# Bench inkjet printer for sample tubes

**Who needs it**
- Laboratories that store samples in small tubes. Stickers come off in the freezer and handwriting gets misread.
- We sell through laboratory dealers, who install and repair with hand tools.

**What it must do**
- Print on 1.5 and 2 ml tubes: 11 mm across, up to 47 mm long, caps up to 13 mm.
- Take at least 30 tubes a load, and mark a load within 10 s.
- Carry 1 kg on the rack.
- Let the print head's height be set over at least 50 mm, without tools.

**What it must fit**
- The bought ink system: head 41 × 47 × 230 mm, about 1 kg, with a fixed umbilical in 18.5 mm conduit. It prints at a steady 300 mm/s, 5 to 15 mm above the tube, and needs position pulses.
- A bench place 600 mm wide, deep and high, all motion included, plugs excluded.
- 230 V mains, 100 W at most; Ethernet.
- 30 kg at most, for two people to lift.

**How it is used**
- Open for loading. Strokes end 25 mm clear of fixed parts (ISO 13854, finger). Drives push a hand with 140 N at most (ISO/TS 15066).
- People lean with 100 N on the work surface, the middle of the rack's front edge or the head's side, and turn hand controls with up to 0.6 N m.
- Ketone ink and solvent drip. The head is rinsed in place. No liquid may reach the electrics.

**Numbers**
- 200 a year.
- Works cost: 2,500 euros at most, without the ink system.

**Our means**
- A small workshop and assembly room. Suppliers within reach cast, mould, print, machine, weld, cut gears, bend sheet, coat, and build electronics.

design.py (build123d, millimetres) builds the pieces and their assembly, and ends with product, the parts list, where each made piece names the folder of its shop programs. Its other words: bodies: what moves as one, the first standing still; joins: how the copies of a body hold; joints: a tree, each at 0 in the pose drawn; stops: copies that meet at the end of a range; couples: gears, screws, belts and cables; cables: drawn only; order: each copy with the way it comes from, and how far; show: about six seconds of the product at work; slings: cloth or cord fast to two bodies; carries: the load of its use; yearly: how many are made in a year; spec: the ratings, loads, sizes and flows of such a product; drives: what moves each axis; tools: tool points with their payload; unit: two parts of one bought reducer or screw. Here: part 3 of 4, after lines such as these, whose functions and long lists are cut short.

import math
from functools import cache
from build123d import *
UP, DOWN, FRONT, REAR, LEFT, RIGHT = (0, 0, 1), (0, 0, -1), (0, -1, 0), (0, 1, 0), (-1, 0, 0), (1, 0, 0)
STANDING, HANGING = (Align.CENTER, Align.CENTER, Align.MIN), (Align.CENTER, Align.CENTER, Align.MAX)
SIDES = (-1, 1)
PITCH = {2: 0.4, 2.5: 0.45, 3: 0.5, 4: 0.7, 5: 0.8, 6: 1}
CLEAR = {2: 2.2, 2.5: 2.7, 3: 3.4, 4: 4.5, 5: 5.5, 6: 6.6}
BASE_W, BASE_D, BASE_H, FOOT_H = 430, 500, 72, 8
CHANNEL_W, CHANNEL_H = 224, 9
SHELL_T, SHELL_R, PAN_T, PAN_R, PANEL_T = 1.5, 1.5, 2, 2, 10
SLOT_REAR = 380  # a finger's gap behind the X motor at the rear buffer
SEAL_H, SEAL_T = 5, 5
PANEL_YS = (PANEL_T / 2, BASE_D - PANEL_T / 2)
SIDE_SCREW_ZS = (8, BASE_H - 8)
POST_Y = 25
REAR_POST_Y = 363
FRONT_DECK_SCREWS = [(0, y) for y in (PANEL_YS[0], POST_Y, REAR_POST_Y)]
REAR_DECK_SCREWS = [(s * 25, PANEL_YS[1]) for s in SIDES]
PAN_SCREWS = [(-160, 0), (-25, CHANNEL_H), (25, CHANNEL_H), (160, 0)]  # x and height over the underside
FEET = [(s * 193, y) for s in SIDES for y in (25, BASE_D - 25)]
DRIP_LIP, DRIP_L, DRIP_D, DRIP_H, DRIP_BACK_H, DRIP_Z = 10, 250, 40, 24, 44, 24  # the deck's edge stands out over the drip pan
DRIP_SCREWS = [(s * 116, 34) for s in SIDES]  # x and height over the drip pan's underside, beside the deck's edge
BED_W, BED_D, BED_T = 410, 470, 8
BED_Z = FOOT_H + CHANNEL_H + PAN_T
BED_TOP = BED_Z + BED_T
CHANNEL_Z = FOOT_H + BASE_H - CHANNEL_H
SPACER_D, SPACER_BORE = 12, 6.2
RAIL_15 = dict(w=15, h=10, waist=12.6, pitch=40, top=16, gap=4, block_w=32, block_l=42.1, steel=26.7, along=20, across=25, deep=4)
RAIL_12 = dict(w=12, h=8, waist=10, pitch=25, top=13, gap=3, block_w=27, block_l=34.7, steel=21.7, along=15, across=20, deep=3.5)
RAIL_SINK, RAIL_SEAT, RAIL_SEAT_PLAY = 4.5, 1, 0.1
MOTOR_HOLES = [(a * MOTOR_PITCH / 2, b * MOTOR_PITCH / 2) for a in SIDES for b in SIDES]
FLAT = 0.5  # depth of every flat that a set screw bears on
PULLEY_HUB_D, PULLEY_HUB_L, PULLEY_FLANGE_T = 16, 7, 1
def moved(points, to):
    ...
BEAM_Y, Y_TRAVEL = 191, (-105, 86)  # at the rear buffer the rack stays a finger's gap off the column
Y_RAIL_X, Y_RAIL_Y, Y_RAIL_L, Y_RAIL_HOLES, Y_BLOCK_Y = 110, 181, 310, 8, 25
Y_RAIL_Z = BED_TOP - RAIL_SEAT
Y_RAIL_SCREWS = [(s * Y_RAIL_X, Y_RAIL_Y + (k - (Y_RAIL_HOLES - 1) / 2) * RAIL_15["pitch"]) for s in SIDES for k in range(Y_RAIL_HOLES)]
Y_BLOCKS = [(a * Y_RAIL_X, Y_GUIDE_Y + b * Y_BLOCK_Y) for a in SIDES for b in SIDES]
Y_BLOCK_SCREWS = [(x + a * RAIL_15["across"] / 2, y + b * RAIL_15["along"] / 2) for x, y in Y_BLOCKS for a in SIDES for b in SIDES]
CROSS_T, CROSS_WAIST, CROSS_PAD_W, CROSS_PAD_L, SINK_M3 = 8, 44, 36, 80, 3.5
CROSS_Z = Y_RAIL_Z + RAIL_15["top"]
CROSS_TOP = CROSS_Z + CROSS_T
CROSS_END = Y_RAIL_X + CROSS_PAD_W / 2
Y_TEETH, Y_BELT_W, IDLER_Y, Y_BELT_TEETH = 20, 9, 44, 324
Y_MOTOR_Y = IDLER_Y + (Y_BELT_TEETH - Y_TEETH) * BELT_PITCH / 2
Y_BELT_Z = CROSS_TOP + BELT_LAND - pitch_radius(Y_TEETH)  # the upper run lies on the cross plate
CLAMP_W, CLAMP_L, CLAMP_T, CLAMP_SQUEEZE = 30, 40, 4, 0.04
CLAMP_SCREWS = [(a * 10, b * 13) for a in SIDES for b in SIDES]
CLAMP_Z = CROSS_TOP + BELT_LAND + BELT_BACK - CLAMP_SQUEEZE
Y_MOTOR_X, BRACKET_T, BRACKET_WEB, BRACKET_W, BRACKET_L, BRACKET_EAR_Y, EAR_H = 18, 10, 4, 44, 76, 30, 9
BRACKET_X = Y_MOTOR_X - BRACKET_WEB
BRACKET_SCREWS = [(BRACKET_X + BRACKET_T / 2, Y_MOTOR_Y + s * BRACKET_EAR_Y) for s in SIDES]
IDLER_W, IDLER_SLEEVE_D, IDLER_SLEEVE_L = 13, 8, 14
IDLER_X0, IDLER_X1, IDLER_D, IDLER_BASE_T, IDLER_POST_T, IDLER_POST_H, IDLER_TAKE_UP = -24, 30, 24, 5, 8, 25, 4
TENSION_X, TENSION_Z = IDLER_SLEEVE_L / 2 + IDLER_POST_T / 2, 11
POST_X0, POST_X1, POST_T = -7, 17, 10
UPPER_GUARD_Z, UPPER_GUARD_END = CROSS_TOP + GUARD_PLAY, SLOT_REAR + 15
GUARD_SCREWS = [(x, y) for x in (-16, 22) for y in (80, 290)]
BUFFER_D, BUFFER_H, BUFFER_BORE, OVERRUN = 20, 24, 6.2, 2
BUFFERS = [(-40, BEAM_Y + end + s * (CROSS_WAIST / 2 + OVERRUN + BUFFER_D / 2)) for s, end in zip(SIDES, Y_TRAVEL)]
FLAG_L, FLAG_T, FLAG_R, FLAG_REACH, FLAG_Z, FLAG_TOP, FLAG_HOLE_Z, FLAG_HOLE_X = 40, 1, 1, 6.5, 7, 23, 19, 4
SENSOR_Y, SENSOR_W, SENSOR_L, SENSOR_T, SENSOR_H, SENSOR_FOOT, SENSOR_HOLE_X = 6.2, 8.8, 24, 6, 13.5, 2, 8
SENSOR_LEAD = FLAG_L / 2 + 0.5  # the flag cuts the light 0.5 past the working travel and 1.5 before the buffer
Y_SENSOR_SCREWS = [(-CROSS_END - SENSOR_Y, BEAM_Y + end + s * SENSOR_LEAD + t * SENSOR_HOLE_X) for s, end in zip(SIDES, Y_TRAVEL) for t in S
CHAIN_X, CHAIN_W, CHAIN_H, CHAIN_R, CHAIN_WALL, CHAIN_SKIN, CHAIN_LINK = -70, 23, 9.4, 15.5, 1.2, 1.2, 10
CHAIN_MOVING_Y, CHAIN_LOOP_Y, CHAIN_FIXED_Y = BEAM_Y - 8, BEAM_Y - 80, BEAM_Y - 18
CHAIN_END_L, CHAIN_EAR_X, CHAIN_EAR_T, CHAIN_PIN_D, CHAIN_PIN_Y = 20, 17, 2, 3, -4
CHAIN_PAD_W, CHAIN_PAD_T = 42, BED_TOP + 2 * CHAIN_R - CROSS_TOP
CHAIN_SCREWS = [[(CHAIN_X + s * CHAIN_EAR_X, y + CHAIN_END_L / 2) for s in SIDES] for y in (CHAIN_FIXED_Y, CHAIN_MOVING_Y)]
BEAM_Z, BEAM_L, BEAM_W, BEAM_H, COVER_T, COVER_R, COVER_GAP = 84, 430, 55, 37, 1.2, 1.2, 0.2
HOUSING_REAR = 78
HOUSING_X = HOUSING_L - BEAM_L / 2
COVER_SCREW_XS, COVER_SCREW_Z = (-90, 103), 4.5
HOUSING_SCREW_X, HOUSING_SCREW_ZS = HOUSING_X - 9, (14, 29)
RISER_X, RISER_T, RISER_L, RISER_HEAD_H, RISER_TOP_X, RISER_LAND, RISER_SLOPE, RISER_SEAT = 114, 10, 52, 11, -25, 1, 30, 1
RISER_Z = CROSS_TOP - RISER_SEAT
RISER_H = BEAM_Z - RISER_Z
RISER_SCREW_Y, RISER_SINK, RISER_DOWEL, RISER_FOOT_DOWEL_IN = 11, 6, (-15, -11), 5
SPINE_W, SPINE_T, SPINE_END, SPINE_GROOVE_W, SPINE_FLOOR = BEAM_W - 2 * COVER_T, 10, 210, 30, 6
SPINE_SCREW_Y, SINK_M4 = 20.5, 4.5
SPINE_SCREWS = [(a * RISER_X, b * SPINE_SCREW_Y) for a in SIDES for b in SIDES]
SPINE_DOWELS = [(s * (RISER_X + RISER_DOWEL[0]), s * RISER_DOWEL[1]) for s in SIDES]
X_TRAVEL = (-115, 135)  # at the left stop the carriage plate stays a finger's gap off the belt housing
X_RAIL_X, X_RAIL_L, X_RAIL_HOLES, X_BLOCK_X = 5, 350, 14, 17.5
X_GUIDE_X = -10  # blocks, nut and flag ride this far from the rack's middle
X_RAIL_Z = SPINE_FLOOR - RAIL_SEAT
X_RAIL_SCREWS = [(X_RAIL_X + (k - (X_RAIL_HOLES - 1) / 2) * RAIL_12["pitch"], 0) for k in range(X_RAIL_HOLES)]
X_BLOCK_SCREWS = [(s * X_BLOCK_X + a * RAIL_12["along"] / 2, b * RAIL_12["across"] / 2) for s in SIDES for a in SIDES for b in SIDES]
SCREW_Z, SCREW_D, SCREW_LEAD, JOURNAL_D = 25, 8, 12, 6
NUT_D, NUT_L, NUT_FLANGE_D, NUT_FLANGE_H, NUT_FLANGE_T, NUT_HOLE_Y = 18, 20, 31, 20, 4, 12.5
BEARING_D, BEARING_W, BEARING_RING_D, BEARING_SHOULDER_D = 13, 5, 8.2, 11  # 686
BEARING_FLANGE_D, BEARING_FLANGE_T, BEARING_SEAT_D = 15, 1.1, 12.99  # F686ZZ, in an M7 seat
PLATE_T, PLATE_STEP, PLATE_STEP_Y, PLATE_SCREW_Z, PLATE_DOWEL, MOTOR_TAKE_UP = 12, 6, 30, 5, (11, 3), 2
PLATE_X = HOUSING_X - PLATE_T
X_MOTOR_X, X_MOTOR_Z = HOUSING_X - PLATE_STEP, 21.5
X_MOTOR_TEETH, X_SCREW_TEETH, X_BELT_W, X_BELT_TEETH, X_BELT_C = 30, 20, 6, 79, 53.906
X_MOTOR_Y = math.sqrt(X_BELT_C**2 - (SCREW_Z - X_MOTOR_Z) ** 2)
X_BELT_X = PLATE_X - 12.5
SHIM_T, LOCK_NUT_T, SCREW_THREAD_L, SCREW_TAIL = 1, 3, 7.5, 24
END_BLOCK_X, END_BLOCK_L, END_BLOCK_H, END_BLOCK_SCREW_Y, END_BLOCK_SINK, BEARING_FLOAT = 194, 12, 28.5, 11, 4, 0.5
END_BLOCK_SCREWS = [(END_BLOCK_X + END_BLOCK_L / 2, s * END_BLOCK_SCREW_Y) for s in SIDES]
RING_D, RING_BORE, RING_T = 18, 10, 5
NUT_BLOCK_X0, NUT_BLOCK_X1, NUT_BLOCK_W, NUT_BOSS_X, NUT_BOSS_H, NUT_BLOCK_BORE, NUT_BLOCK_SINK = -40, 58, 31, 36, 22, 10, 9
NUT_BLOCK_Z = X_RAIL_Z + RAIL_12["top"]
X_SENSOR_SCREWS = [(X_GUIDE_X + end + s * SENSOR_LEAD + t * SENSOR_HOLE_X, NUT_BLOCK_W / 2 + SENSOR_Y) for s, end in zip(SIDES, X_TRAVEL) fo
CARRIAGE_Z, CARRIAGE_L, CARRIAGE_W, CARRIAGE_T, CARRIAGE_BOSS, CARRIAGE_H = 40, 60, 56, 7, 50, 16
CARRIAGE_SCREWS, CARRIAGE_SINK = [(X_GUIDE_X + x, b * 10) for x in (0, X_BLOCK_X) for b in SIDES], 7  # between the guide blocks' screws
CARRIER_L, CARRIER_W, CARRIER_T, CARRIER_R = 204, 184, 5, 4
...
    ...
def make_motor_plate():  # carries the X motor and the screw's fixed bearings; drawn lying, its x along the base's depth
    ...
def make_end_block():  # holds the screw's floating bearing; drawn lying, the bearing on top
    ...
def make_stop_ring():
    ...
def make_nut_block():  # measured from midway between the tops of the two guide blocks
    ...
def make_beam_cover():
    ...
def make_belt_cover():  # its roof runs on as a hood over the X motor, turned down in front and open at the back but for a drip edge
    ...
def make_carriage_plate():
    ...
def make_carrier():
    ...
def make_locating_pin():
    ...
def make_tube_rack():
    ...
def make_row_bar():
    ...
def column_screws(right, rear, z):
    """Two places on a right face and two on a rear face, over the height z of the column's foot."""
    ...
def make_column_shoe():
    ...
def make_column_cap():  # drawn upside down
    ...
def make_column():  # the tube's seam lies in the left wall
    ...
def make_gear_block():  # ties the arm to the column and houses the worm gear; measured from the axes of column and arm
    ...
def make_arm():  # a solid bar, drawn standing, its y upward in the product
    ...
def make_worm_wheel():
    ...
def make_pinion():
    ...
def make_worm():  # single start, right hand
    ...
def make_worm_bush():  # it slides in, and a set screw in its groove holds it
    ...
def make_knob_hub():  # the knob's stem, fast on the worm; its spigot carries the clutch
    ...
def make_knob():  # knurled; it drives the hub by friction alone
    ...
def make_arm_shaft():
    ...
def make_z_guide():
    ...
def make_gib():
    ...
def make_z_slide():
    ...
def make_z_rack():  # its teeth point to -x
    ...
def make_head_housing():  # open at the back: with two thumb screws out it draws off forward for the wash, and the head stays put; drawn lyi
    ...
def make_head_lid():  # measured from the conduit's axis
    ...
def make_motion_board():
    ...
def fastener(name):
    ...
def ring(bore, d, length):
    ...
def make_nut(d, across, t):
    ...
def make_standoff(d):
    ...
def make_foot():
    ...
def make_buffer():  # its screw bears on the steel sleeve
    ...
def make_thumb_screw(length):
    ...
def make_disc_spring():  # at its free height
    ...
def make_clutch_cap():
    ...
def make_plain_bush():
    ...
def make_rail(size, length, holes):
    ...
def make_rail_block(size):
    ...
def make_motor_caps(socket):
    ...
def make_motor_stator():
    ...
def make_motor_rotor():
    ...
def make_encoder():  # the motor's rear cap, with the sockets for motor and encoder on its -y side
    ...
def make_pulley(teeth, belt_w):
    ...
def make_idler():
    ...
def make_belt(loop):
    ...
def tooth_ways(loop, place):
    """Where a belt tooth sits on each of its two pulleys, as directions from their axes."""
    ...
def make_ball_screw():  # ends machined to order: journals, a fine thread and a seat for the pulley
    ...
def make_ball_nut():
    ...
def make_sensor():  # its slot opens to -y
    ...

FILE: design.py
def chain_band(height):
    """The chain's side view, so high: its lower run, its bend and its upper run."""
    with BuildSketch() as band:
        with BuildLine():
            Line((CHAIN_FIXED_Y, -CHAIN_R), (CHAIN_LOOP_Y, -CHAIN_R))
            ThreePointArc((CHAIN_LOOP_Y, -CHAIN_R), (CHAIN_LOOP_Y - CHAIN_R, 0), (CHAIN_LOOP_Y, CHAIN_R))
            Line((CHAIN_LOOP_Y, CHAIN_R), (CHAIN_MOVING_Y, CHAIN_R))
        trace(line_width=height)
    return band.sketch


def make_cable_chain():
    inside = CHAIN_W / 2 - CHAIN_WALL
    with BuildPart() as chain:
        with BuildSketch(Plane.YZ):
            add(chain_band(CHAIN_H))
        extrude(amount=CHAIN_W / 2, both=True)
        with BuildSketch(Plane.YZ):  # the way for the cables, and the windows between the links' crossbars
            add(chain_band(CHAIN_H - 2 * CHAIN_SKIN))
            for z, end in ((-CHAIN_R, CHAIN_FIXED_Y), (CHAIN_R, CHAIN_MOVING_Y)):
                with Locations(*[(y, z) for y in range(CHAIN_LOOP_Y + CHAIN_LINK // 2, end - 3, CHAIN_LINK)]):
                    Rectangle(CHAIN_LINK / 2, CHAIN_H + 1)
            with Locations((CHAIN_LOOP_Y, 0)):
                with PolarLocations(CHAIN_R, 5, 108, 180):
                    Rectangle(CHAIN_H + 1, CHAIN_LINK / 3)
        extrude(amount=inside, both=True, mode=Mode.SUBTRACT)
        drill([at((CHAIN_W / 2, y + CHAIN_PIN_Y, z), RIGHT) for y, z in ((CHAIN_FIXED_Y, -CHAIN_R), (CHAIN_MOVING_Y, CHAIN_R))], CHAIN_PIN_D + 0.1, CHAIN_W)
    return chain.part


def make_chain_end():
    half, inside, ear = CHAIN_W / 2, CHAIN_W / 2 - CHAIN_WALL, CHAIN_EAR_X + 4
    with BuildPart() as end:
        span(-half - CHAIN_WALL, half + CHAIN_WALL, 2 * CHAIN_PIN_Y, CHAIN_END_L, 0, CHAIN_H)
        span(-half, half, 2 * CHAIN_PIN_Y, 0, 0, CHAIN_H, Mode.SUBTRACT)
        with Locations(*[at((s * half, CHAIN_PIN_Y, CHAIN_H / 2), (-s, 0, 0)) for s in SIDES]):
            Cone(CHAIN_PIN_D / 2, CHAIN_PIN_D / 2 - 0.2, 0.7, align=STANDING)
        span(-ear, ear, 4, CHAIN_END_L - 4, 0, CHAIN_EAR_T)
        span(-inside, inside, 0, CHAIN_END_L, CHAIN_SKIN, CHAIN_H - CHAIN_SKIN, Mode.SUBTRACT)
        drill(on([(s * CHAIN_EAR_X, CHAIN_END_L / 2) for s in SIDES], CHAIN_EAR_T), CLEAR[3], CHAIN_EAR_T)
    return end.part


def make_supply():
    edge, end, block = SUPPLY_L / 2 - SUPPLY_STEP, SUPPLY_L / 2 - 2, SUPPLY_H - 13
    y0, y1 = TERMINAL_YS[0] - TERMINAL_PITCH / 2, TERMINAL_YS[-1] + TERMINAL_PITCH / 2
    with BuildPart() as supply:
        span(-SUPPLY_L / 2, edge, -SUPPLY_W / 2, SUPPLY_W / 2, 0, SUPPLY_H)
        span(edge, SUPPLY_L / 2, -SUPPLY_W / 2, SUPPLY_W / 2, 0, 3)
        span(edge, end, y0, y1, 0, block)
        for k in range(len(TERMINAL_YS) + 1):
            span(edge, end, y0 + k * TERMINAL_PITCH - 0.75, y0 + k * TERMINAL_PITCH + 0.75, 0, SUPPLY_H - 5)
        with Locations(*[(edge + SUPPLY_STEP / 2, y, block) for y in TERMINAL_YS]):
            Cylinder(3.3, 2.5, align=STANDING)
        with Locations((-SUPPLY_STEP / 2, 0, SUPPLY_H)):
            with GridLocations(8, 0, 12, 1):
                Box(3.5, SUPPLY_W - 20, 2, mode=Mode.SUBTRACT)
        drill(on(SUPPLY_HOLES, 0, DOWN), 3, 2.5)
    return supply.part


def make_terminal_cover():
    y0, y1 = TERMINAL_YS[0] - TERMINAL_PITCH / 2 - 0.75, TERMINAL_YS[-1] + TERMINAL_PITCH / 2 + 0.75
    end, top = SUPPLY_L / 2, SUPPLY_H - 0.5
    with BuildPart() as cover:
        span(end - SUPPLY_STEP + 0.3, end, y0, y1, top - 1.2, top)
        span(end - 1.2, end, y0, y1, top - 7, top)
    return cover.part


def make_driver():
    half = DRIVER_W / 2
    with BuildPart() as driver:
        span(-half, half, -DRIVER_L / 2, DRIVER_L / 2, 0, DRIVER_FOOT)
        span(-half, half, 4 - DRIVER_HOLE_Y, DRIVER_HOLE_Y - 4, 0, DRIVER_H)
        with Locations(*[(x, DRIVER_PLUG_Y, DRIVER_H) for x in DRIVER_PLUG_XS.values()]):
            Box(14, 9, DRIVER_PLUG_H, align=STANDING)
        drill(on([(0, s * DRIVER_HOLE_Y) for s in SIDES], DRIVER_FOOT), CLEAR[3], DRIVER_FOOT)
    return driver.part


def make_computer():
    (lan_x, lan_y, lan_z), (header_x, header_y, header_z) = COMPUTER_LAN, COMPUTER_HEADER
    with BuildPart() as computer:
        with BuildSketch():
            RectangleRounded(COMPUTER_W, COMPUTER_L, BOARD_R)
        extrude(amount=BOARD_T)
        span(lan_x - 8, lan_x + 8, lan_y - 21, lan_y, BOARD_T, lan_z + 7)
        for x in (2, 19):  # USB
            span(x - 6.5, x + 6.5, lan_y - 17, lan_y, BOARD_T, 17)
        span(header_x - 2.5, header_x + 2.5, header_y - 25, header_y + 25, BOARD_T, header_z)
        span(-9, 9, -19, -1, BOARD_T, 9)  # processor with heat sink
        span(lan_x - RJ45_W / 2, lan_x + RJ45_W / 2, lan_y - RJ45_IN, lan_y, lan_z - RJ45_H / 2, lan_z + RJ45_H / 2, Mode.SUBTRACT)
        span(lan_x - RJ45_LATCH_W / 2, lan_x + RJ45_LATCH_W / 2, lan_y - RJ45_IN, lan_y - 1.5, lan_z, lan_z + RJ45_H / 2 + 1, Mode.SUBTRACT)
        drill(on(COMPUTER_HOLES, BOARD_T), CLEAR[2.5], BOARD_T)
    return computer.part


def make_network_plug():  # measured from the mouth of its jack
    w, h = RJ45_W / 2 - 0.05, RJ45_H / 2 - 0.05
    with BuildPart() as rj45:
        span(-w, w, -RJ45_IN, 0, -h, h)
        span(-w - 1, w + 1, 0, RJ45_OUT / 2, -h - 1.5, h + 1.5)
        with Locations(at((0, RJ45_OUT / 2, 0), REAR)):  # boot
            Cone(h + 1.5, h - 0.5, RJ45_OUT / 2, align=STANDING)
        with BuildSketch(Plane.YZ):  # latch
            Polygon((-10, h), (-1.55, h), (-1.55, h + 0.7), align=None)
        extrude(amount=RJ45_LATCH_W / 2 - 0.2, both=True)
    return rj45.part

def make_inlet():  # IEC 60320 C14
    w, h = INLET_CUT[0] - INLET_PLAY, INLET_CUT[1] - INLET_PLAY
    with BuildPart() as inlet:
        with BuildSketch():
            RectangleRounded(w + 4, h + 4, 2)
            SlotCenterPoint((0, 0), INLET_HOLES[1], INLET_EAR_D)
        extrude(amount=INLET_FLANGE_T)
        drill(on(INLET_HOLES, INLET_FLANGE_T), CLEAR[3], INLET_FLANGE_T)
        with BuildSketch():
            RectangleRounded(w, h, 2)
        extrude(amount=-INLET_DEEP)
        with BuildSketch(Plane.XY.offset(INLET_FLANGE_T)):
            Polygon((-21.8, -12.3), (-10.2, -12.3), (-5.2, -7.3), (-5.2, 7.3), (-10.2, 12.3), (-21.8, 12.3), align=None)
        extrude(amount=-16.5, mode=Mode.SUBTRACT)
        with Locations((-15.5, -7, -13.5), (-15.5, 7, -13.5), (-11.5, 0, -13.5)):
            Box(4, 2, 15, align=STANDING)
        span(-3, 4, -12, 12, 3, 3.6)  # fuse drawer
        with BuildSketch(Plane.YZ.offset(8)):  # rocker
            Polygon((-8.8, 3), (8.8, 3), (8.8, 6.5), (0, 3.8), (-8.8, 3.8), align=None)
        extrude(amount=12.6)
        with Locations(*[(x, 0, -INLET_DEEP) for x in INLET_TABS.values()]):
            Box(0.8, 4.8, TAB_L, align=HANGING)
    return inlet.part


def make_stop_body():
    with BuildPart() as body:
        add(spun((0, -STOP_DEEP), (7.3, -STOP_DEEP), (7.3, -9.5), (8, -9.5), (8, 0), (10, 0), (10, 4), (9, 5), (0, 5)))
        with Locations(*[(s * STOP_TAB[0], STOP_TAB[1], -STOP_DEEP) for s in SIDES]):
            Box(2.8, 0.5, TAB_L, align=HANGING)
    return body.part


def make_stop_head():
    with BuildPart() as head:
        add(spun((0, 5), (6.5, 5), (6.5, 13), (15, 13), (15, 27), (0, 27)))
        fillet(head.edges().group_by(Axis.Z)[-1], 7)
    return head.part


def make_trigger_socket():  # GX16
    with BuildPart() as socket:
        add(spun((0, -TRIGGER_DEEP), (5, -TRIGGER_DEEP), (5, -9.5), (8, -9.5), (8, -4.5), (9.5, -4.5), (9.5, -PANEL_SKIN), (8, -PANEL_SKIN), (8, 9.5), (6.6, 9.5), (6.6, -1), (0, -1)))
        with Locations((0, 0, -1)):
            with PolarLocations(3.8, 6):
                Cylinder(0.5, 8, align=STANDING)
    return socket.part


def make_network_socket():  # RJ45
    w, h = LAN_CUT[0] / 2 - 0.5, LAN_CUT[1] / 2 - 0.5
    with BuildPart() as socket:
        span(-w, w, -h, h, -LAN_DEEP, 0)
        span(-LAN_SCREW_X - 4, LAN_SCREW_X + 4, -h - 3, h + 3, -PANEL_SKIN - 6, -PANEL_SKIN)
        span(-6, 6, -3, 4, -14, 0, Mode.SUBTRACT)
        span(-3, 3, -5.5, 0, -14, 0, Mode.SUBTRACT)
        drill(on([(s * LAN_SCREW_X, 0) for s in SIDES], -PANEL_SKIN), 3, 6)
    return socket.part


def make_earth_post():  # takes a 4 mm plug
    r = EARTH_POST_D / 2
    return spun((0, -8), (2, -8), (2, 0), (r, 0), (r, EARTH_POST_L / 2), (r - 1.5, EARTH_POST_L), (2, EARTH_POST_L), (2, 3), (0, 3))


def make_earth_lug():
    with BuildPart() as lug:
        Cylinder(4, LUG_T, align=STANDING)
        span(0, 8, -1.4, 1.4, 0, LUG_T)
        with BuildSketch(Plane.YZ.offset(7)):
            with Locations((0, 2.2)):
                Circle(2.15)
        extrude(amount=LUG_L - 7)
        drill(on([(0, 0)], LUG_T), 4.3, LUG_T)
    return lug.part


# The bought print head, plumbed to its umbilical for good: ink leaves the nozzle, is charged, bent between two plates, and printed or caught in the gutter
JET_AXIS_Y = HEAD_Y - JET_Y
JET_THREADS = [
    *[(4, at((0, JET_D / 2, z - HEAD_Z), REAR), 8) for z in HEAD_SCREW_ZS],
    *[(3, at((-JET_PAD_X, JET_D / 2 - HOUSING_THUMB_Y, z - HEAD_Z), LEFT), HOUSING_THUMB_L) for z in HOUSING_THUMB_ZS],
    *[(3, at((s * LID_SCREW_X, JET_AXIS_Y, JET_L)), 7) for s in SIDES],
]


def make_jet_body():
    with BuildPart() as body:
        with BuildSketch():
            RectangleRounded(JET_W, JET_D, JET_R)
        extrude(amount=JET_L)
        # the housing is screwed against two bevelled pads on the left side only; a sensor in one cuts the deflection voltage when it is off
        with Locations(*[at((-JET_PAD_X, JET_D / 2 - HOUSING_THUMB_Y, z - HEAD_Z), RIGHT) for z in HOUSING_THUMB_ZS]):
            add(spun((0, 0), (JET_PAD_D / 2 - HOUSING_PLAY, 0), (JET_PAD_D / 2, HOUSING_PLAY), (JET_PAD_D / 2, JET_R), (0, JET_R)))
        span(-JET_BAY_W / 2, JET_BAY_W / 2, -JET_D, JET_BAY_Y, JET_FLOOR, JET_BAY_H, Mode.SUBTRACT)
        with Locations((0, JET_AXIS_Y - JET_SLIT[1] / 2 + 1)):
            Box(*JET_SLIT, JET_FLOOR, align=STANDING, mode=Mode.SUBTRACT)
        drill(on([(0, JET_AXIS_Y)], JET_L), CONDUIT_D, JET_SOCKET)
        for d, place, depth in JET_THREADS:
            drill([place], d, depth)
    return body.part


def make_drop_generator():  # heater, piezo and nozzle
    with BuildPart() as generator:
        with Locations((0, JET_AXIS_Y)):
            add(spun((0, 78), (1.5, 78), (4, 82), (4, 86), (7, 86), (7, 112), (5, 112), (5, 120), (0, 120)))
        span(-11, 11, JET_AXIS_Y - 9, JET_BAY_Y, 120, JET_BAY_H)
    return generator.part


def make_electrodes():
    with BuildPart() as electrodes:
        span(-5, 5, JET_AXIS_Y - 4, JET_BAY_Y, 66, 75)  # charge electrode
        span(-0.5, 0.5, JET_AXIS_Y - 4, JET_AXIS_Y + 2, 66, 75, Mode.SUBTRACT)
        span(-3, 3, JET_AXIS_Y + 1.5, JET_BAY_Y, 57, 62)  # phase detector
        span(-6, 6, JET_AXIS_Y + 2, JET_BAY_Y, 18, 53)  # deflection plates
        span(-JET_BAY_W / 2, 6, JET_AXIS_Y - 9, JET_AXIS_Y - 7, 18, 53)
    return electrodes.part


def make_gutter():
    with BuildPart() as gutter:
        span(-1.5, 1.5, JET_AXIS_Y - 1.2, JET_BAY_Y, 5, 11)
        drill(on([(0, JET_AXIS_Y)], 11), 1.6, 4)
    return gutter.part


@cache
def conduit_line():
    """From its socket in the head, over the column and down to the coupling."""
    start, end = (0, HEAD_Y, CONDUIT_RISE), (CLIP_X, CLIP_Y, CONDUIT_FALL)
    with BuildLine() as line:
        Line((0, HEAD_Y, HEAD_Z + JET_L - JET_SOCKET), start)
        Spline(start, *CONDUIT_ARCH, end, tangents=(UP, DOWN), tangent_scalars=(1, 1))
        Line(end, (CLIP_X, CLIP_Y, COUPLING_Z + COUPLING_H - JET_SOCKET))
    return line.wire()


def make_conduit():
    line = conduit_line()
    ribs = round(line.length / CONDUIT_PITCH)
    wave = [(0, CONDUIT_D), (CONDUIT_CREST, CONDUIT_D), (CONDUIT_GROOVE, CONDUIT_ROOT_D)]

    def hoop(u, d):
        way = line % u
        return Wire.make_circle(d / 2, Plane(origin=line @ u, z_dir=way, x_dir=Vector(RIGHT) - way * way.X))

    with BuildPart() as conduit:
        add(Solid.make_loft([hoop((k + u) / ribs, d) for k in range(ribs) for u, d in wave] + [hoop(1, CONDUIT_D)], ruled=True))
        add(Solid.make_loft([hoop(k / ribs, CONDUIT_BORE) for k in (*range(0, ribs - 1, 2), ribs)], ruled=True), mode=Mode.SUBTRACT)
    return conduit.part


def make_coupling():  # an elbow, so that the ink cabinet's umbilical plugs in along the rear panel
    with BuildPart() as coupling:
        Cylinder(COUPLING_D / 2, COUPLING_H, align=STANDING)
        with Locations(at((0, 0, ELBOW_D / 2 + 1), LEFT)):
            Cylinder(ELBOW_D / 2, ELBOW_L, align=STANDING)
        drill([at((-ELBOW_L, 0, ELBOW_D / 2 + 1), LEFT)], ELBOW_D - 4, 6)
        drill(on([(0, 0)], COUPLING_H), CONDUIT_D, JET_SOCKET)
    return coupling.part


def make_clip():
    r = CONDUIT_D / 2
    with BuildPart() as clip:
        with BuildSketch(Plane.XZ):
            with Locations((0, r + CLIP_T)):
                Circle(r + CLIP_T)
            Rectangle(CLIP_HOLE + CLIP_W / 2, 2 * CLIP_T, align=Align.MIN)
            with Locations((0, r + CLIP_T)):
                Circle(r, mode=Mode.SUBTRACT)
        extrude(amount=CLIP_W / 2, both=True)
        drill(on([(CLIP_HOLE, 0)], 2 * CLIP_T), 5.3, 2 * CLIP_T)
    return clip.part


# Places
TURNED = Rot(Z=180)
BASE, BED = Pos(Z=FOOT_H), Pos(Z=BED_Z)
CROSS, BEAM = Pos(0, BEAM_Y, CROSS_Z), Pos(0, BEAM_Y, BEAM_Z)
X_GUIDE = BEAM * Pos(X_GUIDE_X, 0)
Y_LOOP = dict(first=Y_TEETH, second=Y_TEETH, apart=Y_MOTOR_Y - IDLER_Y, teeth=Y_BELT_TEETH, width=Y_BELT_W)
X_LOOP = dict(first=X_SCREW_TEETH, second=X_MOTOR_TEETH, apart=X_BELT_C, teeth=X_BELT_TEETH, width=X_BELT_W)
Y_BELT = at((0, IDLER_Y, Y_BELT_Z), RIGHT, REAR)
X_BELT = BEAM * at((X_BELT_X, 0, SCREW_Z), RIGHT, (0, X_MOTOR_Y, X_MOTOR_Z - SCREW_Z))
(IDLER_WAY, Y_ROTOR_WAY), (SCREW_WAY, X_ROTOR_WAY) = tooth_ways(Y_LOOP, Y_BELT), tooth_ways(X_LOOP, X_BELT)
Y_MOTOR, Y_ROTOR = [at((Y_MOTOR_X, Y_MOTOR_Y, Y_BELT_Z), LEFT, way) for way in (UP, Y_ROTOR_WAY)]
X_MOTOR, X_ROTOR = [BEAM * at((X_MOTOR_X, X_MOTOR_Y, X_MOTOR_Z), LEFT, way) for way in (FRONT, X_ROTOR_WAY)]
SCREW = BEAM * at((0, 0, SCREW_Z), RIGHT, SCREW_WAY)
HUB_TO_BELT = PULLEY_HUB_L + PULLEY_FLANGE_T + 0.5
Y_PULLEY = Y_ROTOR * Pos(Z=Y_MOTOR_X - Y_BELT_W / 2 - HUB_TO_BELT)
X_PULLEY = X_ROTOR * Pos(Z=X_MOTOR_X - X_BELT_X - X_BELT_W / 2 - HUB_TO_BELT)
SCREW_PULLEY = SCREW * Pos(Z=X_BELT_X - X_BELT_W / 2 - HUB_TO_BELT)
FIXED_BEARINGS, FLOATING_BEARING = [SCREW * at((0, 0, HOUSING_X), DOWN), SCREW * Pos(Z=PLATE_X)], SCREW * Pos(Z=END_BLOCK_X)
BALL_NUT = X_GUIDE * at((NUT_BLOCK_X1, 0, SCREW_Z), RIGHT, REAR)
MOTOR_PLATE = BEAM * at((PLATE_X, 0, 0), RIGHT, REAR)
FLAGS = [Pos(-CROSS_END, BEAM_Y, BED_TOP) * Rot(Z=90), X_GUIDE * Pos(0, NUT_BLOCK_W / 2, SPINE_T)]
SENSORS = [flag * Pos(end + s * SENSOR_LEAD, SENSOR_Y) for flag, ends in zip(FLAGS, (Y_TRAVEL, X_TRAVEL)) for s, end in zip(SIDES, ends)]
CHAIN_ENDS = [Pos(CHAIN_X, CHAIN_FIXED_Y, BED_TOP), Pos(CHAIN_X, CHAIN_MOVING_Y, CROSS_TOP + CHAIN_PAD_T)]
RISERS = [Pos(-RISER_X, BEAM_Y, RISER_Z) * TURNED, Pos(RISER_X, BEAM_Y, RISER_Z)]
CARRIER, RACK = Pos(0, BEAM_Y, CARRIER_Z), Pos(0, BEAM_Y, RACK_Z)
SHOE, GEAR_BLOCK = Pos(0, COLUMN_Y, BED_TOP), Pos(0, COLUMN_Y, ARM_Z)
ARM_ENDS = [(ARM_REAR, REAR), (ARM_FRONT, FRONT)]
SHAFT_BUSHES = [at((0, y, SHAFT_Z), out) for y, out in (*ARM_ENDS, (ARM_REAR + GEAR_BORE_L, FRONT))]
WORM = GEAR_BLOCK * at((0, KNOB_Y, 0), RIGHT, DOWN)
DISCS = [WORM * Pos(Z=WEB_X1 - DISC_SQUEEZE), WORM * at((0, 0, SPIGOT_END + DISC_SQUEEZE), DOWN)]
WHEEL, PINION = at((0, WHEEL_END, SHAFT_Z), FRONT, UP), at((0, PINION_Y, SHAFT_Z), REAR, RIGHT)
BACK, JET = Pos(0, HEAD_BACK), Pos(0, JET_Y, HEAD_Z)
GIB_NUTS = [BACK * at((GIB_X, GUIDE_BACK, GIB_Z + s * GIB_SCREW_PITCH / 2), REAR) for s in SIDES]
SUPPLY, BOARD, COMPUTER = Pos(*SUPPLY_AT, BED_TOP) * TURNED, Pos(*BOARD_AT, BOARD_Z), Pos(*COMPUTER_AT, BOARD_Z)
STUDS = [Pos(*place, BED_TOP) * Rot(Z=turn) for place, turn in EARTHS] + [at((PANEL_EARTH[0], BASE_D - PANEL_T + SPOT_FACE, PANEL_EARTH[1]), FRONT, RIGHT)]
LUGS = [stud * Pos(Z=WASHER_T) for stud in STUDS]
INLET = at((INLET_X, BASE_D, FITTING_Z), REAR, RIGHT)
LAN, TRIGGER = [at((x, BASE_D, FITTING_Z), REAR, LEFT) for x in (LAN_X, TRIGGER_X)]
STOP = at((-BASE_W / 2, STOP_Y, FITTING_Z), LEFT, FRONT)
SHELL_SEATS = [at((s * BASE_W / 2, y, FOOT_H + z), (s, 0, 0)) for s in SIDES for y in PANEL_YS for z in SIDE_SCREW_ZS]
DECK_SEATS, PAN_SEATS = on(FRONT_DECK_SCREWS + REAR_DECK_SCREWS, CHANNEL_Z), [at((x, y, FOOT_H + z), DOWN) for x, z in PAN_SCREWS for y in PANEL_YS]
CLIP = at((CLIP_X, BASE_D, CLIP_Z), REAR, LEFT)


def within(frames, places):
    return [frame * place for frame in frames for place in places]


def radial(hub, z, tip, length):
    """A set screw on the +x side of a hub, its tip at the radius given."""
    return hub * at((tip + length, 0, z), RIGHT)


FLAT_R = SHAFT_D / 2 - FLAT
FASTENERS = {  # name: standard, body, places; set screws and the screws of motors and moving bodies go in with medium thread locker
    "Supply screw": ("ISO4762 M3x6", "frame", within([SUPPLY], on(SUPPLY_HOLES, SUPPLY_SINK - BED_T, DOWN))),
    "Y rail screw": ("ISO4762 M3x12", "frame", on(Y_RAIL_SCREWS, Y_RAIL_Z + RAIL_15["h"] - RAIL_SINK)),
    "Y motor screw": ("ISO4762 M3x8", "frame", within([Y_MOTOR], on(MOTOR_HOLES, BRACKET_WEB))),
    "Bracket screw": ("ISO4762 M4x16", "frame", on(BRACKET_SCREWS + POST_SCREWS, BED_TOP + EAR_H)),
    "Idler axle": ("ISO4762 M5x20", "frame", [at((-IDLER_SLEEVE_L / 2, IDLER_Y, Y_BELT_Z), LEFT)]),
    "Idler bracket screw": ("ISO4762 M4x12", "frame", on(IDLER_SCREWS, BED_TOP + IDLER_BASE_T)),
    "Tension screw": ("ISO4017 M4x20", "frame", [at((TENSION_X, POST_Y - POST_T / 2, BED_TOP + TENSION_Z), FRONT)]),
    "Guard screw": ("ISO4762 M3x8", "frame", on(GUARD_SCREWS, BED_TOP + SHELL_T)),
    "Shield screw": ("ISO4762 M3x8", "frame", on(SHIELD_SCREWS, BED_TOP + SHELL_T)),
    "Buffer screw": ("ISO4762 M6x30", "frame", on(BUFFERS, BED_TOP + BUFFER_H)),
    "Y sensor screw": ("ISO4762 M3x8", "frame", on(Y_SENSOR_SCREWS, BED_TOP + SENSOR_FOOT)),
    "Fixed chain screw": ("ISO4762 M3x8", "frame", on(CHAIN_SCREWS[0], BED_TOP + CHAIN_EAR_T)),
    "Driver screw": ("ISO4762 M3x8", "frame", on(DRIVER_SCREWS, BED_TOP + DRIVER_FOOT)),
    "Board screw": ("ISO4762 M3x6", "frame", within([BOARD], on(BOARD_HOLES, BOARD_T))),
    "Computer screw": ("ISO4762 M2.5x6", "frame", within([COMPUTER], on(COMPUTER_HOLES, BOARD_T))),
    "Earth screw": ("ISO4762 M4x8", "frame", within(LUGS, [Pos(Z=LUG_T)])),
    "Inlet screw": ("ISO7380 M3x10", "frame", within([INLET], on(INLET_HOLES, INLET_FLANGE_T))),
    "Network screw": ("ISO7380 M3x6", "frame", within([LAN], on([(s * LAN_SCREW_X, 0) for s in SIDES], 0))),
    "Pan screw": ("ISO7380 M4x10", "frame", within(PAN_SEATS, [Pos(Z=WASHER_T)])),
    "Shoe dowel": ("ISO2338 4x12", "frame", within([SHOE], on(SHOE_DOWELS, -6))),
    "Shoe screw": ("ISO4762 M6x16", "frame", within([SHOE], on(SHOE_SCREWS, SHOE_T))),
    "Column screw": ("ISO7380 M5x12", "frame", within([SHOE], column_screws(COLUMN_W / 2, COLUMN_D / 2, SHOE_T))),
    "Rest screw": (f"ISO7380 M{REST_SCREW_D}x10", "frame", [GEAR_BLOCK * at((0, COLUMN_D / 2, REST_Z), REAR)]),
    "Shell screw": ("ISO7380 M3x8", "frame", within(SHELL_SEATS, [Pos(Z=BOND_WASHER_T)])),
    "Deck screw": ("ISO7380 M3x8", "frame", within(DECK_SEATS, [Pos(Z=BOND_WASHER_T)])),
    "Gear block screw": ("ISO7380 M3x8", "frame", [GEAR_BLOCK * at((COLUMN_W / 2, y, GEAR_SCREW_Z), RIGHT) for y in GEAR_SCREW_YS]),
    "Gear block rear screw": ("ISO7380 M4x10", "frame", [GEAR_BLOCK * at((x, COLUMN_D / 2, z), REAR) for x, z in GEAR_REAR_SCREWS]),
    "Bush screw": ("ISO4026 M3x8", "frame", [GEAR_BLOCK * at((s * GEAR_REAR_X, KNOB_Y + WORM_BUSH_GROOVE_D / 2 + 8, 0), REAR) for s in SIDES]),
    "Cap screw": ("ISO7380 M3x8", "frame", [at((0, COLUMN_Y + COLUMN_D / 2, HEIGHT - CAP_T - CAP_SCREW_Z), REAR)]),
    "Arm dowel": ("ISO2338 3x12", "frame", [at((x, y, ARM_Z + z), out) * Pos(Z=-ARM_DOWEL_IN) for y, out in ARM_ENDS for x, z in ARM_DOWELS]),
    "Arm bolt": ("ISO4762 M5x16", "frame", [at((0, ARM_REAR + GEAR_BOLT_WALL, ARM_Z + z), REAR) for z in ARM_BOLT_ZS]),
    "Guide bolt": ("ISO4762 M5x16", "frame", [BACK * at((0, SLIDE_T + FLOOR_PLAY + GUIDE_SINK, ARM_Z + z), FRONT) for z in ARM_BOLT_ZS]),
    "Gib screw": ("ISO4026 M3x12", "frame", within(GIB_NUTS, [Pos(Z=SLIDE_T + GIB_T + 12 - GUIDE_BACK)])),
    "Clip screw": ("ISO7380 M5x10", "frame", [CLIP * Pos(CLIP_HOLE, 0, 2 * CLIP_T)]),
    "Y pulley screw": ("ISO4026 M3x6", "y rotor", [radial(Y_PULLEY, PULLEY_HUB_L / 2, FLAT_R, 6)]),
    "Y block screw": ("ISO4762 M3x8", "beam", within([CROSS], on(Y_BLOCK_SCREWS, CROSS_T - SINK_M3))),
    "Clamp screw": ("ISO4762 M3x10", "beam", on(moved(CLAMP_SCREWS, (0, BEAM_Y)), CLAMP_Z + CLAMP_T)),
    "Moving chain screw": ("ISO4762 M3x16", "beam", on(CHAIN_SCREWS[1], CROSS_TOP + CHAIN_PAD_T + CHAIN_EAR_T)),
    "Y flag screw": ("ISO4762 M3x6", "beam", [FLAGS[0] * at((s * FLAG_HOLE_X, FLAG_T, FLAG_HOLE_Z), REAR) for s in SIDES]),
    "Riser screw": ("ISO4762 M4x35", "beam", within(RISERS, on([(0, s * RISER_SCREW_Y) for s in SIDES], RISER_H - RISER_SINK))),
    "Riser foot dowel": ("ISO2338 3x12", "beam", within(RISERS, [at((0, 0, RISER_FOOT_DOWEL_IN), DOWN)])),
    "Riser dowel": ("ISO2338 3x12", "beam", within([BEAM], on(SPINE_DOWELS, -8))),
    "Spine screw": ("ISO4762 M4x16", "beam", within([BEAM], on(SPINE_SCREWS, SPINE_T - SINK_M4))),
    "X rail screw": ("ISO4762 M3x8", "beam", within([BEAM], on(X_RAIL_SCREWS, X_RAIL_Z + RAIL_12["h"] - RAIL_SINK))),
    "Plate dowel": ("ISO2338 3x12", "beam", within([MOTOR_PLATE], on([(s * PLATE_DOWEL[0], PLATE_DOWEL[1]) for s in SIDES], PLATE_T - 6))),
    "Plate screw": ("ISO4762 M4x20", "beam", within([MOTOR_PLATE], on([(s * SPINE_SCREW_Y, PLATE_SCREW_Z) for s in SIDES], 0, DOWN))),
    "End block screw": ("ISO4762 M3x30", "beam", within([BEAM], on(END_BLOCK_SCREWS, SPINE_FLOOR + END_BLOCK_H - END_BLOCK_SINK))),
    "X motor screw": ("ISO4762 M3x10", "beam", within([X_MOTOR], on(MOTOR_HOLES, PLATE_T - PLATE_STEP))),
    "X sensor screw": ("ISO4762 M3x8", "beam", within([BEAM], on(X_SENSOR_SCREWS, SPINE_T + SENSOR_FOOT))),
    "Cover screw": ("ISO7380 M3x6", "beam", [BEAM * at((x, s * BEAM_W / 2, COVER_SCREW_Z), (0, s, 0)) for x in COVER_SCREW_XS for s in SIDES] + [BEAM * at((HOUSING_SCREW_X, HOUSING_REAR, z), REAR) for z in HOUSING_SCREW_ZS]),
    "X pulley screw": ("ISO4026 M3x6", "x rotor", [radial(X_PULLEY, PULLEY_HUB_L / 2, FLAT_R, 6)]),
    "Screw pulley screw": ("ISO4026 M3x6", "ball screw", [radial(SCREW_PULLEY, PULLEY_HUB_L / 2, FLAT_R, 6)]),
    "X block screw": ("ISO4762 M3x16", "carriage", within([X_GUIDE], on(X_BLOCK_SCREWS, CARRIAGE_Z - NUT_BLOCK_SINK))),
    "Ball nut screw": ("ISO4762 M3x10", "carriage", within([BALL_NUT], on([(s * NUT_HOLE_Y, 0) for s in SIDES], NUT_FLANGE_T))),
    "X flag screw": ("ISO4762 M3x6", "carriage", [FLAGS[1] * at((s * FLAG_HOLE_X, FLAG_T, FLAG_HOLE_Z), REAR) for s in SIDES]),
    "Carriage screw": ("ISO4762 M4x16", "carriage", within([CARRIER], on(CARRIAGE_SCREWS, -CARRIAGE_SINK))),
    "Carrier dowel": ("ISO2338 3x12", "carriage", within([CARRIER], on(CARRIER_DOWELS, -8))),
    "Carrier screw": ("ISO10642 M4x12", "carriage", within([CARRIER], on(CARRIER_SCREWS, CARRIER_T))),
    "Bar dowel": (f"ISO2338 {BAR_DOWEL_D}x{BAR_DOWEL_L}", "carriage", within([RACK], on([(s * BAR_DOWEL_X, y + BAR_DOWEL_Y) for y in ROW_YS for s in SIDES], RACK_T + BAR_DOWEL_IN - BAR_DOWEL_L))),
    "Knob screw": (f"ISO4026 M{SET_SCREW_D}x3", "knob", [radial(WORM, KNOB_SET_X, WORM_BUSH_BORE / 2 - FLAT, 3)]),
    "Clutch screw": ("ISO10642 M3x8", "knob", [WORM * Pos(Z=KNOB_END)]),
    "Gear screw": (f"ISO4026 M{SET_SCREW_D}x3", "arm shaft", [radial(WHEEL, WHEEL_L - SET_SCREW_AT, FLAT_R, 3), radial(PINION, PINION_L - SET_SCREW_AT, FLAT_R, 3)]),
    "Z rack screw": ("ISO4762 M2x6", "head", [BACK * at((Z_RACK_X + Z_RACK_W / 2, SLIDE_T + Z_RACK_T - Z_RACK_SINK, z), REAR) for z in Z_RACK_SCREW_ZS]),

    "Stop screw": ("ISO4762 M3x4", "head", [BACK * at((0, SLIDE_T, z), REAR) for z in STOP_ZS]),
    "Head screw": ("ISO10642 M4x12", "head", [BACK * at((0, SLIDE_T, z), REAR) for z in HEAD_SCREW_ZS]),
    "Lid screw": ("ISO4762 M3x8", "head", on([(s * LID_SCREW_X, HEAD_Y) for s in SIDES], HEAD_Z + HEAD_L - SINK_M3)),
}
THUMB_SCREWS = [RACK * at((BAR_DOWEL_X + BAR_DOWEL_D / 2 + THUMB_L, y + BAR_DOWEL_Y, THUMB_Z), RIGHT) for y in ROW_YS]
HOUSING_THUMBS = [BACK * at((-HEAD_W / 2, -HOUSING_THUMB_Y, z), LEFT) for z in HOUSING_THUMB_ZS]
DRIP_SEATS = [at((x, -SHELL_T, DRIP_Z + z), FRONT) for x, z in DRIP_SCREWS]


def fitted(name):
    standard, _, places = FASTENERS[name]
    return [place * fastener(standard) for place in places]


if __name__ == "__main__":
    foot, spacer, buffer, sensor, flag, driver = make_foot(), ring(SPACER_BORE, SPACER_D, CHANNEL_H), make_buffer(), make_sensor(), make_flag(), make_driver()
    y_rail, y_block, x_block = make_rail(RAIL_15, Y_RAIL_L, Y_RAIL_HOLES), make_rail_block(RAIL_15), make_rail_block(RAIL_12)
    stator, rotor, chain_end, lug, washer = make_motor_stator(), make_motor_rotor(), make_chain_end(), make_earth_lug(), ring(4.3, 8, WASHER_T)
    inner_ring, outer_ring, shim = ring(JOURNAL_D, BEARING_RING_D, BEARING_W), ring(BEARING_RING_D + 0.4, BEARING_D, BEARING_W), ring(JOURNAL_D + 0.1, 8, SHIM_T)
    flanged_ring = outer_ring + ring(BEARING_D, BEARING_FLANGE_D, BEARING_FLANGE_T)
    riser, stop_ring, pin, bar, thumb_screw = make_riser(), make_stop_ring(), make_locating_pin(), make_row_bar(), make_thumb_screw(THUMB_L)
    disc, bush, worm_bush, gib_nut = make_disc_spring(), make_plain_bush(), make_worm_bush(), make_nut(3, 5.5, 1.5)
    board_standoff, computer_standoff = make_standoff(3), make_standoff(2.5)
    lock_nut, bond_washer, housing_screw = make_nut(JOURNAL_D, 10, LOCK_NUT_T), ring(3.2, 6, BOND_WASHER_T), make_thumb_screw(HOUSING_THUMB_L)
    assembly = Compound(children=[
        BED * make_bed(),  # Bed-1
        BASE * make_pan(),  # Pan-1
        BASE * make_right_shell(),  # Right shell-1
        BASE * make_left_shell(),  # Left shell-1
        Pos(Z=CHANNEL_Z - SHELL_T) * make_front_deck(),  # Front deck-1
        Pos(Z=CHANNEL_Z - SHELL_T) * make_rear_deck(),  # Rear deck-1
        at((0, SLOT_REAR + SEAL_T / 2, CHANNEL_Z), FRONT, RIGHT) * make_deck_seal(),  # Deck seal-1
        BASE * at((0, PANEL_T, 0), FRONT, RIGHT) * make_front_panel(),  # Front panel-1
        BASE * at((0, BASE_D, 0), FRONT, RIGHT) * make_rear_panel(),  # Rear panel-1
        Pos(Z=DRIP_Z) * make_drip_pan(),  # Drip pan-1
        *[place * housing_screw for place in DRIP_SEATS],  # Drip screw
        *[place * foot for place in on(FEET, 0)],  # Foot
        *[place * spacer for place in on(FEET, FOOT_H + PAN_T)],  # Spacer
        *[Pos(s * Y_RAIL_X, Y_RAIL_Y, Y_RAIL_Z) * Rot(Z=90) * y_rail for s in SIDES],  # Y rail
        *[Pos(x, BEAM_Y + y, Y_RAIL_Z) * Rot(Z=90) * y_block for x, y in Y_BLOCKS],  # Y block
        at((BRACKET_X, Y_MOTOR_Y, Y_BELT_Z), RIGHT, REAR) * make_motor_bracket(),  # Motor bracket-1
        Y_MOTOR * make_motor_caps(socket=True),  # Y motor caps-1
        Y_MOTOR * stator,  # Y motor stator-1
        Y_ROTOR * rotor,  # Y motor rotor-1
        Y_PULLEY * make_pulley(Y_TEETH, Y_BELT_W),  # Y pulley-1
        Pos(0, IDLER_Y, BED_TOP) * make_idler_bracket(),  # Idler bracket-1
        at((-IDLER_SLEEVE_L / 2, IDLER_Y, Y_BELT_Z), RIGHT) * ring(5.05, IDLER_SLEEVE_D, IDLER_SLEEVE_L),  # Idler sleeve-1
        at((0, IDLER_Y, Y_BELT_Z), RIGHT, IDLER_WAY) * make_idler(),  # Idler-1
        at((0, POST_Y + POST_T / 2, BED_TOP), FRONT, RIGHT) * make_front_post(),  # Front post-1
        at((0, REAR_POST_Y + POST_T / 2, BED_TOP), FRONT, RIGHT) * make_rear_post(),  # Rear post-1
        Pos(Z=BED_TOP) * make_lower_guard(),  # Lower guard-1
        Pos(Z=UPPER_GUARD_Z) * make_upper_guard(),  # Upper guard-1
        Y_BELT * make_belt(Y_LOOP),  # Y belt-1
        CROSS * make_cross_plate(),  # Cross plate-1
        Pos(0, BEAM_Y, CLAMP_Z) * make_belt_clamp(),  # Belt clamp-1
        *[place * buffer for place in on(BUFFERS, BED_TOP)],  # Buffer
        *[place * flag for place in FLAGS],  # Flag
        *[place * sensor for place in SENSORS],  # Slot sensor
        Pos(CHAIN_X, CHAIN_MOVING_Y + CHAIN_END_L / 2, CROSS_TOP) * make_chain_pad(),  # Chain pad-1
        *[place * chain_end for place in CHAIN_ENDS],  # Chain end
        Pos(CHAIN_X, 0, BED_TOP + CHAIN_H / 2 + CHAIN_R) * make_cable_chain(),  # Cable chain-1
        *[place * riser for place in RISERS],  # Riser
        BEAM * make_spine(),  # Spine-1
        BEAM * Pos(X_RAIL_X, 0, X_RAIL_Z) * make_rail(RAIL_12, X_RAIL_L, X_RAIL_HOLES),  # X rail-1
        *[X_GUIDE * Pos(s * X_BLOCK_X, 0, X_RAIL_Z) * x_block for s in SIDES],  # X block
        MOTOR_PLATE * make_motor_plate(),  # Motor plate-1
        BEAM * at((END_BLOCK_X + END_BLOCK_L, 0, SPINE_FLOOR), LEFT, FRONT) * make_end_block(),  # End block-1
        *[SCREW * Pos(Z=x) * stop_ring for x in (HOUSING_X, END_BLOCK_X - RING_T)],  # Stop ring
        SCREW * make_ball_screw(),  # Ball screw-1
        BALL_NUT * make_ball_nut(),  # Ball nut-1
        *[place * inner_ring for place in FIXED_BEARINGS],  # Fixed bearing inner ring
        *[place * flanged_ring for place in FIXED_BEARINGS],  # Fixed bearing outer ring
        FLOATING_BEARING * inner_ring,  # Bearing inner ring-1
        FLOATING_BEARING * outer_ring,  # Bearing outer ring-1
        *[SCREW * Pos(Z=PLATE_X + x) * shim for x in (BEARING_W + SHIM_T, BEARING_W, -SHIM_T)],  # Shim
        *[SCREW * Pos(Z=PLATE_X - SHIM_T - k * LOCK_NUT_T) * lock_nut for k in (1, 2)],  # Lock nut
        SCREW_PULLEY * make_pulley(X_SCREW_TEETH, X_BELT_W),  # Screw pulley-1
        X_MOTOR * make_motor_caps(socket=False),  # X motor caps-1
        X_MOTOR * stator,  # X motor stator-1
        X_MOTOR * make_encoder(),  # X motor encoder-1
        X_ROTOR * rotor,  # X motor rotor-1
        X_PULLEY * make_pulley(X_MOTOR_TEETH, X_BELT_W),  # X pulley-1
        X_BELT * make_belt(X_LOOP),  # X belt-1
        BEAM * Pos(HOUSING_X, 0) * make_beam_cover(),  # Beam cover-1
        BEAM * Pos(HOUSING_X, 0) * TURNED * make_belt_cover(),  # Belt cover-1
        X_GUIDE * Pos(Z=NUT_BLOCK_Z) * make_nut_block(),  # Nut block-1
        BEAM * Pos(Z=CARRIAGE_Z) * make_carriage_plate(),  # Carriage plate-1
        CARRIER * make_carrier(),  # Carrier-1
        *[CARRIER * place * pin for place in on(PINS, 0)],  # Locating pin
        RACK * make_tube_rack(),  # Tube rack-1
        *[RACK * Pos(0, y, RACK_T) * bar for y in ROW_YS],  # Row bar
        *[place * thumb_screw for place in THUMB_SCREWS],  # Thumb screw
        SHOE * make_column_shoe(),  # Column shoe-1
        SHOE * Pos(Z=SHOE_T) * make_column(),  # Column-1
        at((0, COLUMN_Y, HEIGHT), DOWN, LEFT) * make_column_cap(),  # Column cap-1
        GEAR_BLOCK * make_gear_block(),  # Gear block-1
        *[GEAR_BLOCK * at((s * WORM_BUSH_X, KNOB_Y, 0), (-s, 0, 0)) * worm_bush for s in SIDES],  # Worm bush
        WORM * make_worm(),  # Worm-1
        WORM * Pos(Z=KNOB_X0) * make_knob_hub(),  # Knob hub-1
        WORM * Pos(Z=WEB_X0 - FRICTION_T) * ring(6.4, 12, FRICTION_T),  # Friction washer-1
        WORM * Pos(Z=KNOB_END - KNOB_H) * make_knob(),  # Knob-1
        *[place * disc for place in DISCS],  # Disc spring
        WORM * Pos(Z=SPIGOT_END) * make_clutch_cap(),  # Clutch cap-1
        at((0, ARM_REAR, ARM_Z), FRONT, RIGHT) * make_arm(),  # Arm-1
        *[place * bush for place in SHAFT_BUSHES],  # Plain bush
        PINION * make_arm_shaft(),  # Arm shaft-1
        WHEEL * make_worm_wheel(),  # Worm wheel-1
        PINION * make_pinion(),  # Pinion-1
        BACK * Pos(Z=GUIDE_Z) * make_z_guide(),  # Z guide-1
        BACK * at((GIB_X, SLIDE_T, GIB_Z), REAR, UP) * make_gib(),  # Gib-1
        *[place * gib_nut for place in GIB_NUTS],  # Gib nut
        BACK * Pos(Z=SLIDE_Z) * make_z_slide(),  # Z slide-1
        BACK * Pos(Z_RACK_X, SLIDE_T, Z_RACK_Z) * make_z_rack(),  # Z rack-1
        at((0, HEAD_BACK - HEAD_D, HEAD_Z), REAR, LEFT) * make_head_housing(),  # Head housing-1
        *[place * housing_screw for place in HOUSING_THUMBS],  # Housing screw
        Pos(0, HEAD_Y, HEAD_Z + JET_L) * make_head_lid(),  # Head lid-1
        JET * make_jet_body(),  # Print head-1
        JET * make_drop_generator(),  # Drop generator-1
        JET * make_electrodes(),  # Electrodes-1
        JET * make_gutter(),  # Gutter-1
        Location() * make_conduit(),  # Conduit-1
        Pos(CLIP_X, CLIP_Y, COUPLING_Z) * make_coupling(),  # Umbilical coupling-1
        CLIP * make_clip(),  # Conduit clip-1
        SUPPLY * make_supply(),  # Power supply-1
        SUPPLY * make_terminal_cover(),  # Terminal cover-1
        Pos(Z=BED_TOP) * make_drip_shield(),  # Drip shield-1
        BOARD * make_motion_board(),  # Motion board-1
        *[BOARD * place * board_standoff for place in on(BOARD_HOLES, -STANDOFF_H)],  # Board standoff
        COMPUTER * make_computer(),  # Computer-1
        COMPUTER * Pos(*COMPUTER_LAN) * make_network_plug(),  # Network plug-1
        *[COMPUTER * place * computer_standoff for place in on(COMPUTER_HOLES, -STANDOFF_H)],  # Computer standoff
        *[Pos(*place, BED_TOP) * driver for place in DRIVERS],  # Stepper driver
        *[place * lug for place in LUGS],  # Earth lug
        *[place * washer for place in STUDS],  # Earth washer
        *[place * washer for place in PAN_SEATS],  # Pan washer
        *[place * bond_washer for place in SHELL_SEATS],  # Shell washer
        *[place * bond_washer for place in DECK_SEATS],  # Deck washer
        INLET * make_inlet(),  # Mains inlet-1
        STOP * make_stop_body(),  # Stop button-1
        STOP * make_stop_head(),  # Stop button head-1
        STOP * Pos(Z=-SHELL_T - 4) * ring(16, 20, 4),  # Stop button nut-1
        LAN * make_network_socket(),  # Network socket-1
        TRIGGER * make_trigger_socket(),  # Trigger socket-1
        TRIGGER * make_nut(16, 18, 2),  # Trigger socket nut-1
        at((EARTH_POST[0], BASE_D, EARTH_POST[1]), REAR) * make_earth_post(),  # Earth post-1
        *fitted("Supply screw"),  # Supply screw
        *fitted("Y rail screw"),  # Y rail screw
        *fitted("Y motor screw"),  # Y motor screw
        *fitted("Bracket screw"),  # Bracket screw
        *fitted("Idler axle"),  # Idler axle
        *fitted("Idler bracket screw"),  # Idler bracket screw
        *fitted("Tension screw"),  # Tension screw
        *fitted("Guard screw"),  # Guard screw
        *fitted("Shield screw"),  # Shield screw
        *fitted("Buffer screw"),  # Buffer screw
        *fitted("Y sensor screw"),  # Y sensor screw
        *fitted("Fixed chain screw"),  # Fixed chain screw
        *fitted("Driver screw"),  # Driver screw
        *fitted("Board screw"),  # Board screw
        *fitted("Computer screw"),  # Computer screw
        *fitted("Earth screw"),  # Earth screw
        *fitted("Inlet screw"),  # Inlet screw
        *fitted("Network screw"),  # Network screw
        *fitted("Pan screw"),  # Pan screw
        *fitted("Shoe dowel"),  # Shoe dowel
        *fitted("Shoe screw"),  # Shoe screw
        *fitted("Column screw"),  # Column screw
        *fitted("Rest screw"),  # Rest screw
        *fitted("Shell screw"),  # Shell screw
        *fitted("Deck screw"),  # Deck screw
        *fitted("Gear block screw"),  # Gear block screw
        *fitted("Gear block rear screw"),  # Gear block rear screw
        *fitted("Bush screw"),  # Bush screw
        *fitted("Cap screw"),  # Cap screw
        *fitted("Arm dowel"),  # Arm dowel
        *fitted("Arm bolt"),  # Arm bolt
        *fitted("Guide bolt"),  # Guide bolt
        *fitted("Gib screw"),  # Gib screw
        *fitted("Clip screw"),  # Clip screw
        *fitted("Y pulley screw"),  # Y pulley screw
        *fitted("Y block screw"),  # Y block screw
        *fitted("Clamp screw"),  # Clamp screw
        *fitted("Moving chain screw"),  # Moving chain screw
        *fitted("Y flag screw"),  # Y flag screw
        *fitted("Riser screw"),  # Riser screw
        *fitted("Riser foot dowel"),  # Riser foot dowel
        *fitted("Riser dowel"),  # Riser dowel
        *fitted("Spine screw"),  # Spine screw
        *fitted("X rail screw"),  # X rail screw
        *fitted("Plate dowel"),  # Plate dowel
        *fitted("Plate screw"),  # Plate screw
        *fitted("End block screw"),  # End block screw
        *fitted("X motor screw"),  # X motor screw
        *fitted("X sensor screw"),  # X sensor screw
        *fitted("Cover screw"),  # Cover screw
        *fitted("X pulley screw"),  # X pulley screw
        *fitted("Screw pulley screw"),  # Screw pulley screw
        *fitted("X block screw"),  # X block screw
        *fitted("Ball nut screw"),  # Ball nut screw
        *fitted("X flag screw"),  # X flag screw
        *fitted("Carriage screw"),  # Carriage screw
        *fitted("Carrier dowel"),  # Carrier dowel
        *fitted("Carrier screw"),  # Carrier screw
        *fitted("Bar dowel"),  # Bar dowel
        *fitted("Knob screw"),  # Knob screw
        *fitted("Clutch screw"),  # Clutch screw
        *fitted("Gear screw"),  # Gear screw
        *fitted("Z rack screw"),  # Z rack screw
        *fitted("Stop screw"),  # Stop screw
        *fitted("Head screw"),  # Head screw
        *fitted("Lid screw"),  # Lid screw
    ])


# The product
def made(name, material, finish, threads=None):
    entry = {"folder": name.lower().replace(" ", "_"), "material": material, "finish": finish}
    return {name: {**entry, "threads": threads} if threads else entry}


def bought(sold_as, material, finish, grams, threads=None, **more):
    return {"bought": sold_as, "material": material, "finish": finish, "grams": grams, **({"threads": threads} if threads else {}), **more}


def thread(d, start, end, male=False, pitch=None):
    return {"male": male, "d": d, "pitch": pitch or PITCH[d], "from": list(start), "to": list(end)}


def tapped(d, points, z0, z1):
    return [thread(d, (x, y, z0), (x, y, z1)) for x, y in points]


def xyz(place, *offset):
    return [round(v, 3) for v in (place * Pos(*offset) if offset else place).position]


COUNTS = {"Foot": 4, "Spacer": 4, "Y rail": 2, "Y block": 4, "Buffer": 2, "Chain end": 2, "Riser": 2, "X block": 2, "Stop ring": 2, "Fixed bearing inner ring": 2, "Fixed bearing outer ring": 2,
          "Shim": 3, "Lock nut": 2, "Disc spring": 2, "Housing screw": 2, "Drip screw": len(DRIP_SEATS), "Plain bush": 3, "Gib nut": 2, "Locating pin": 2, "Row bar": ROWS, "Thumb screw": ROWS, "Board standoff": 4, "Computer standoff": 4, "Stepper driver": 2, "Earth lug": len(LUGS), "Earth washer": len(LUGS),
          "Pan washer": len(PAN_SEATS), "Shell washer": len(SHELL_SEATS), "Deck washer": len(DECK_SEATS),
          **{name: len(places) for name, (_, _, places) in FASTENERS.items()}}


def copies(*names):
    """Every copy of the pieces named; a copy's own name stands for itself."""
    return [copy for name in names for copy in ([name] if name[-1].isdigit() else [f"{name}-{k + 1}" for k in range(COUNTS.get(name, 1))])]


def body(name, *pieces):
    return {name: copies(*pieces, *[screw for screw, (_, owner, _) in FASTENERS.items() if owner == name])}


def put(way, travel, *names, **more):
    return {"put": copies(*names), "from": list(way), "travel": travel, **more}


def first(*names):
    return {"put": copies(*names)}


def drive(name, only=None):
    """One step for each side that the screws go in from."""
    standard, _, places = FASTENERS[name]
    sides = {}
    for k, place in enumerate(places, 1):
        if only is None or k in only:
            sides.setdefault(tuple(round(v, 4) for v in Plane(place).z_dir), []).append(f"{name}-{k}")
    return [put(way, float(standard.split("x")[1]) + 2, *names) for way, names in sides.items()]


def bond(washer, screw):
    """The serrated washers of a cover, then its screws."""
    return [step for screws in drive(screw) for step in (put(screws["from"], 5, *[name.replace(screw, washer) for name in screws["put"]]), screws)]
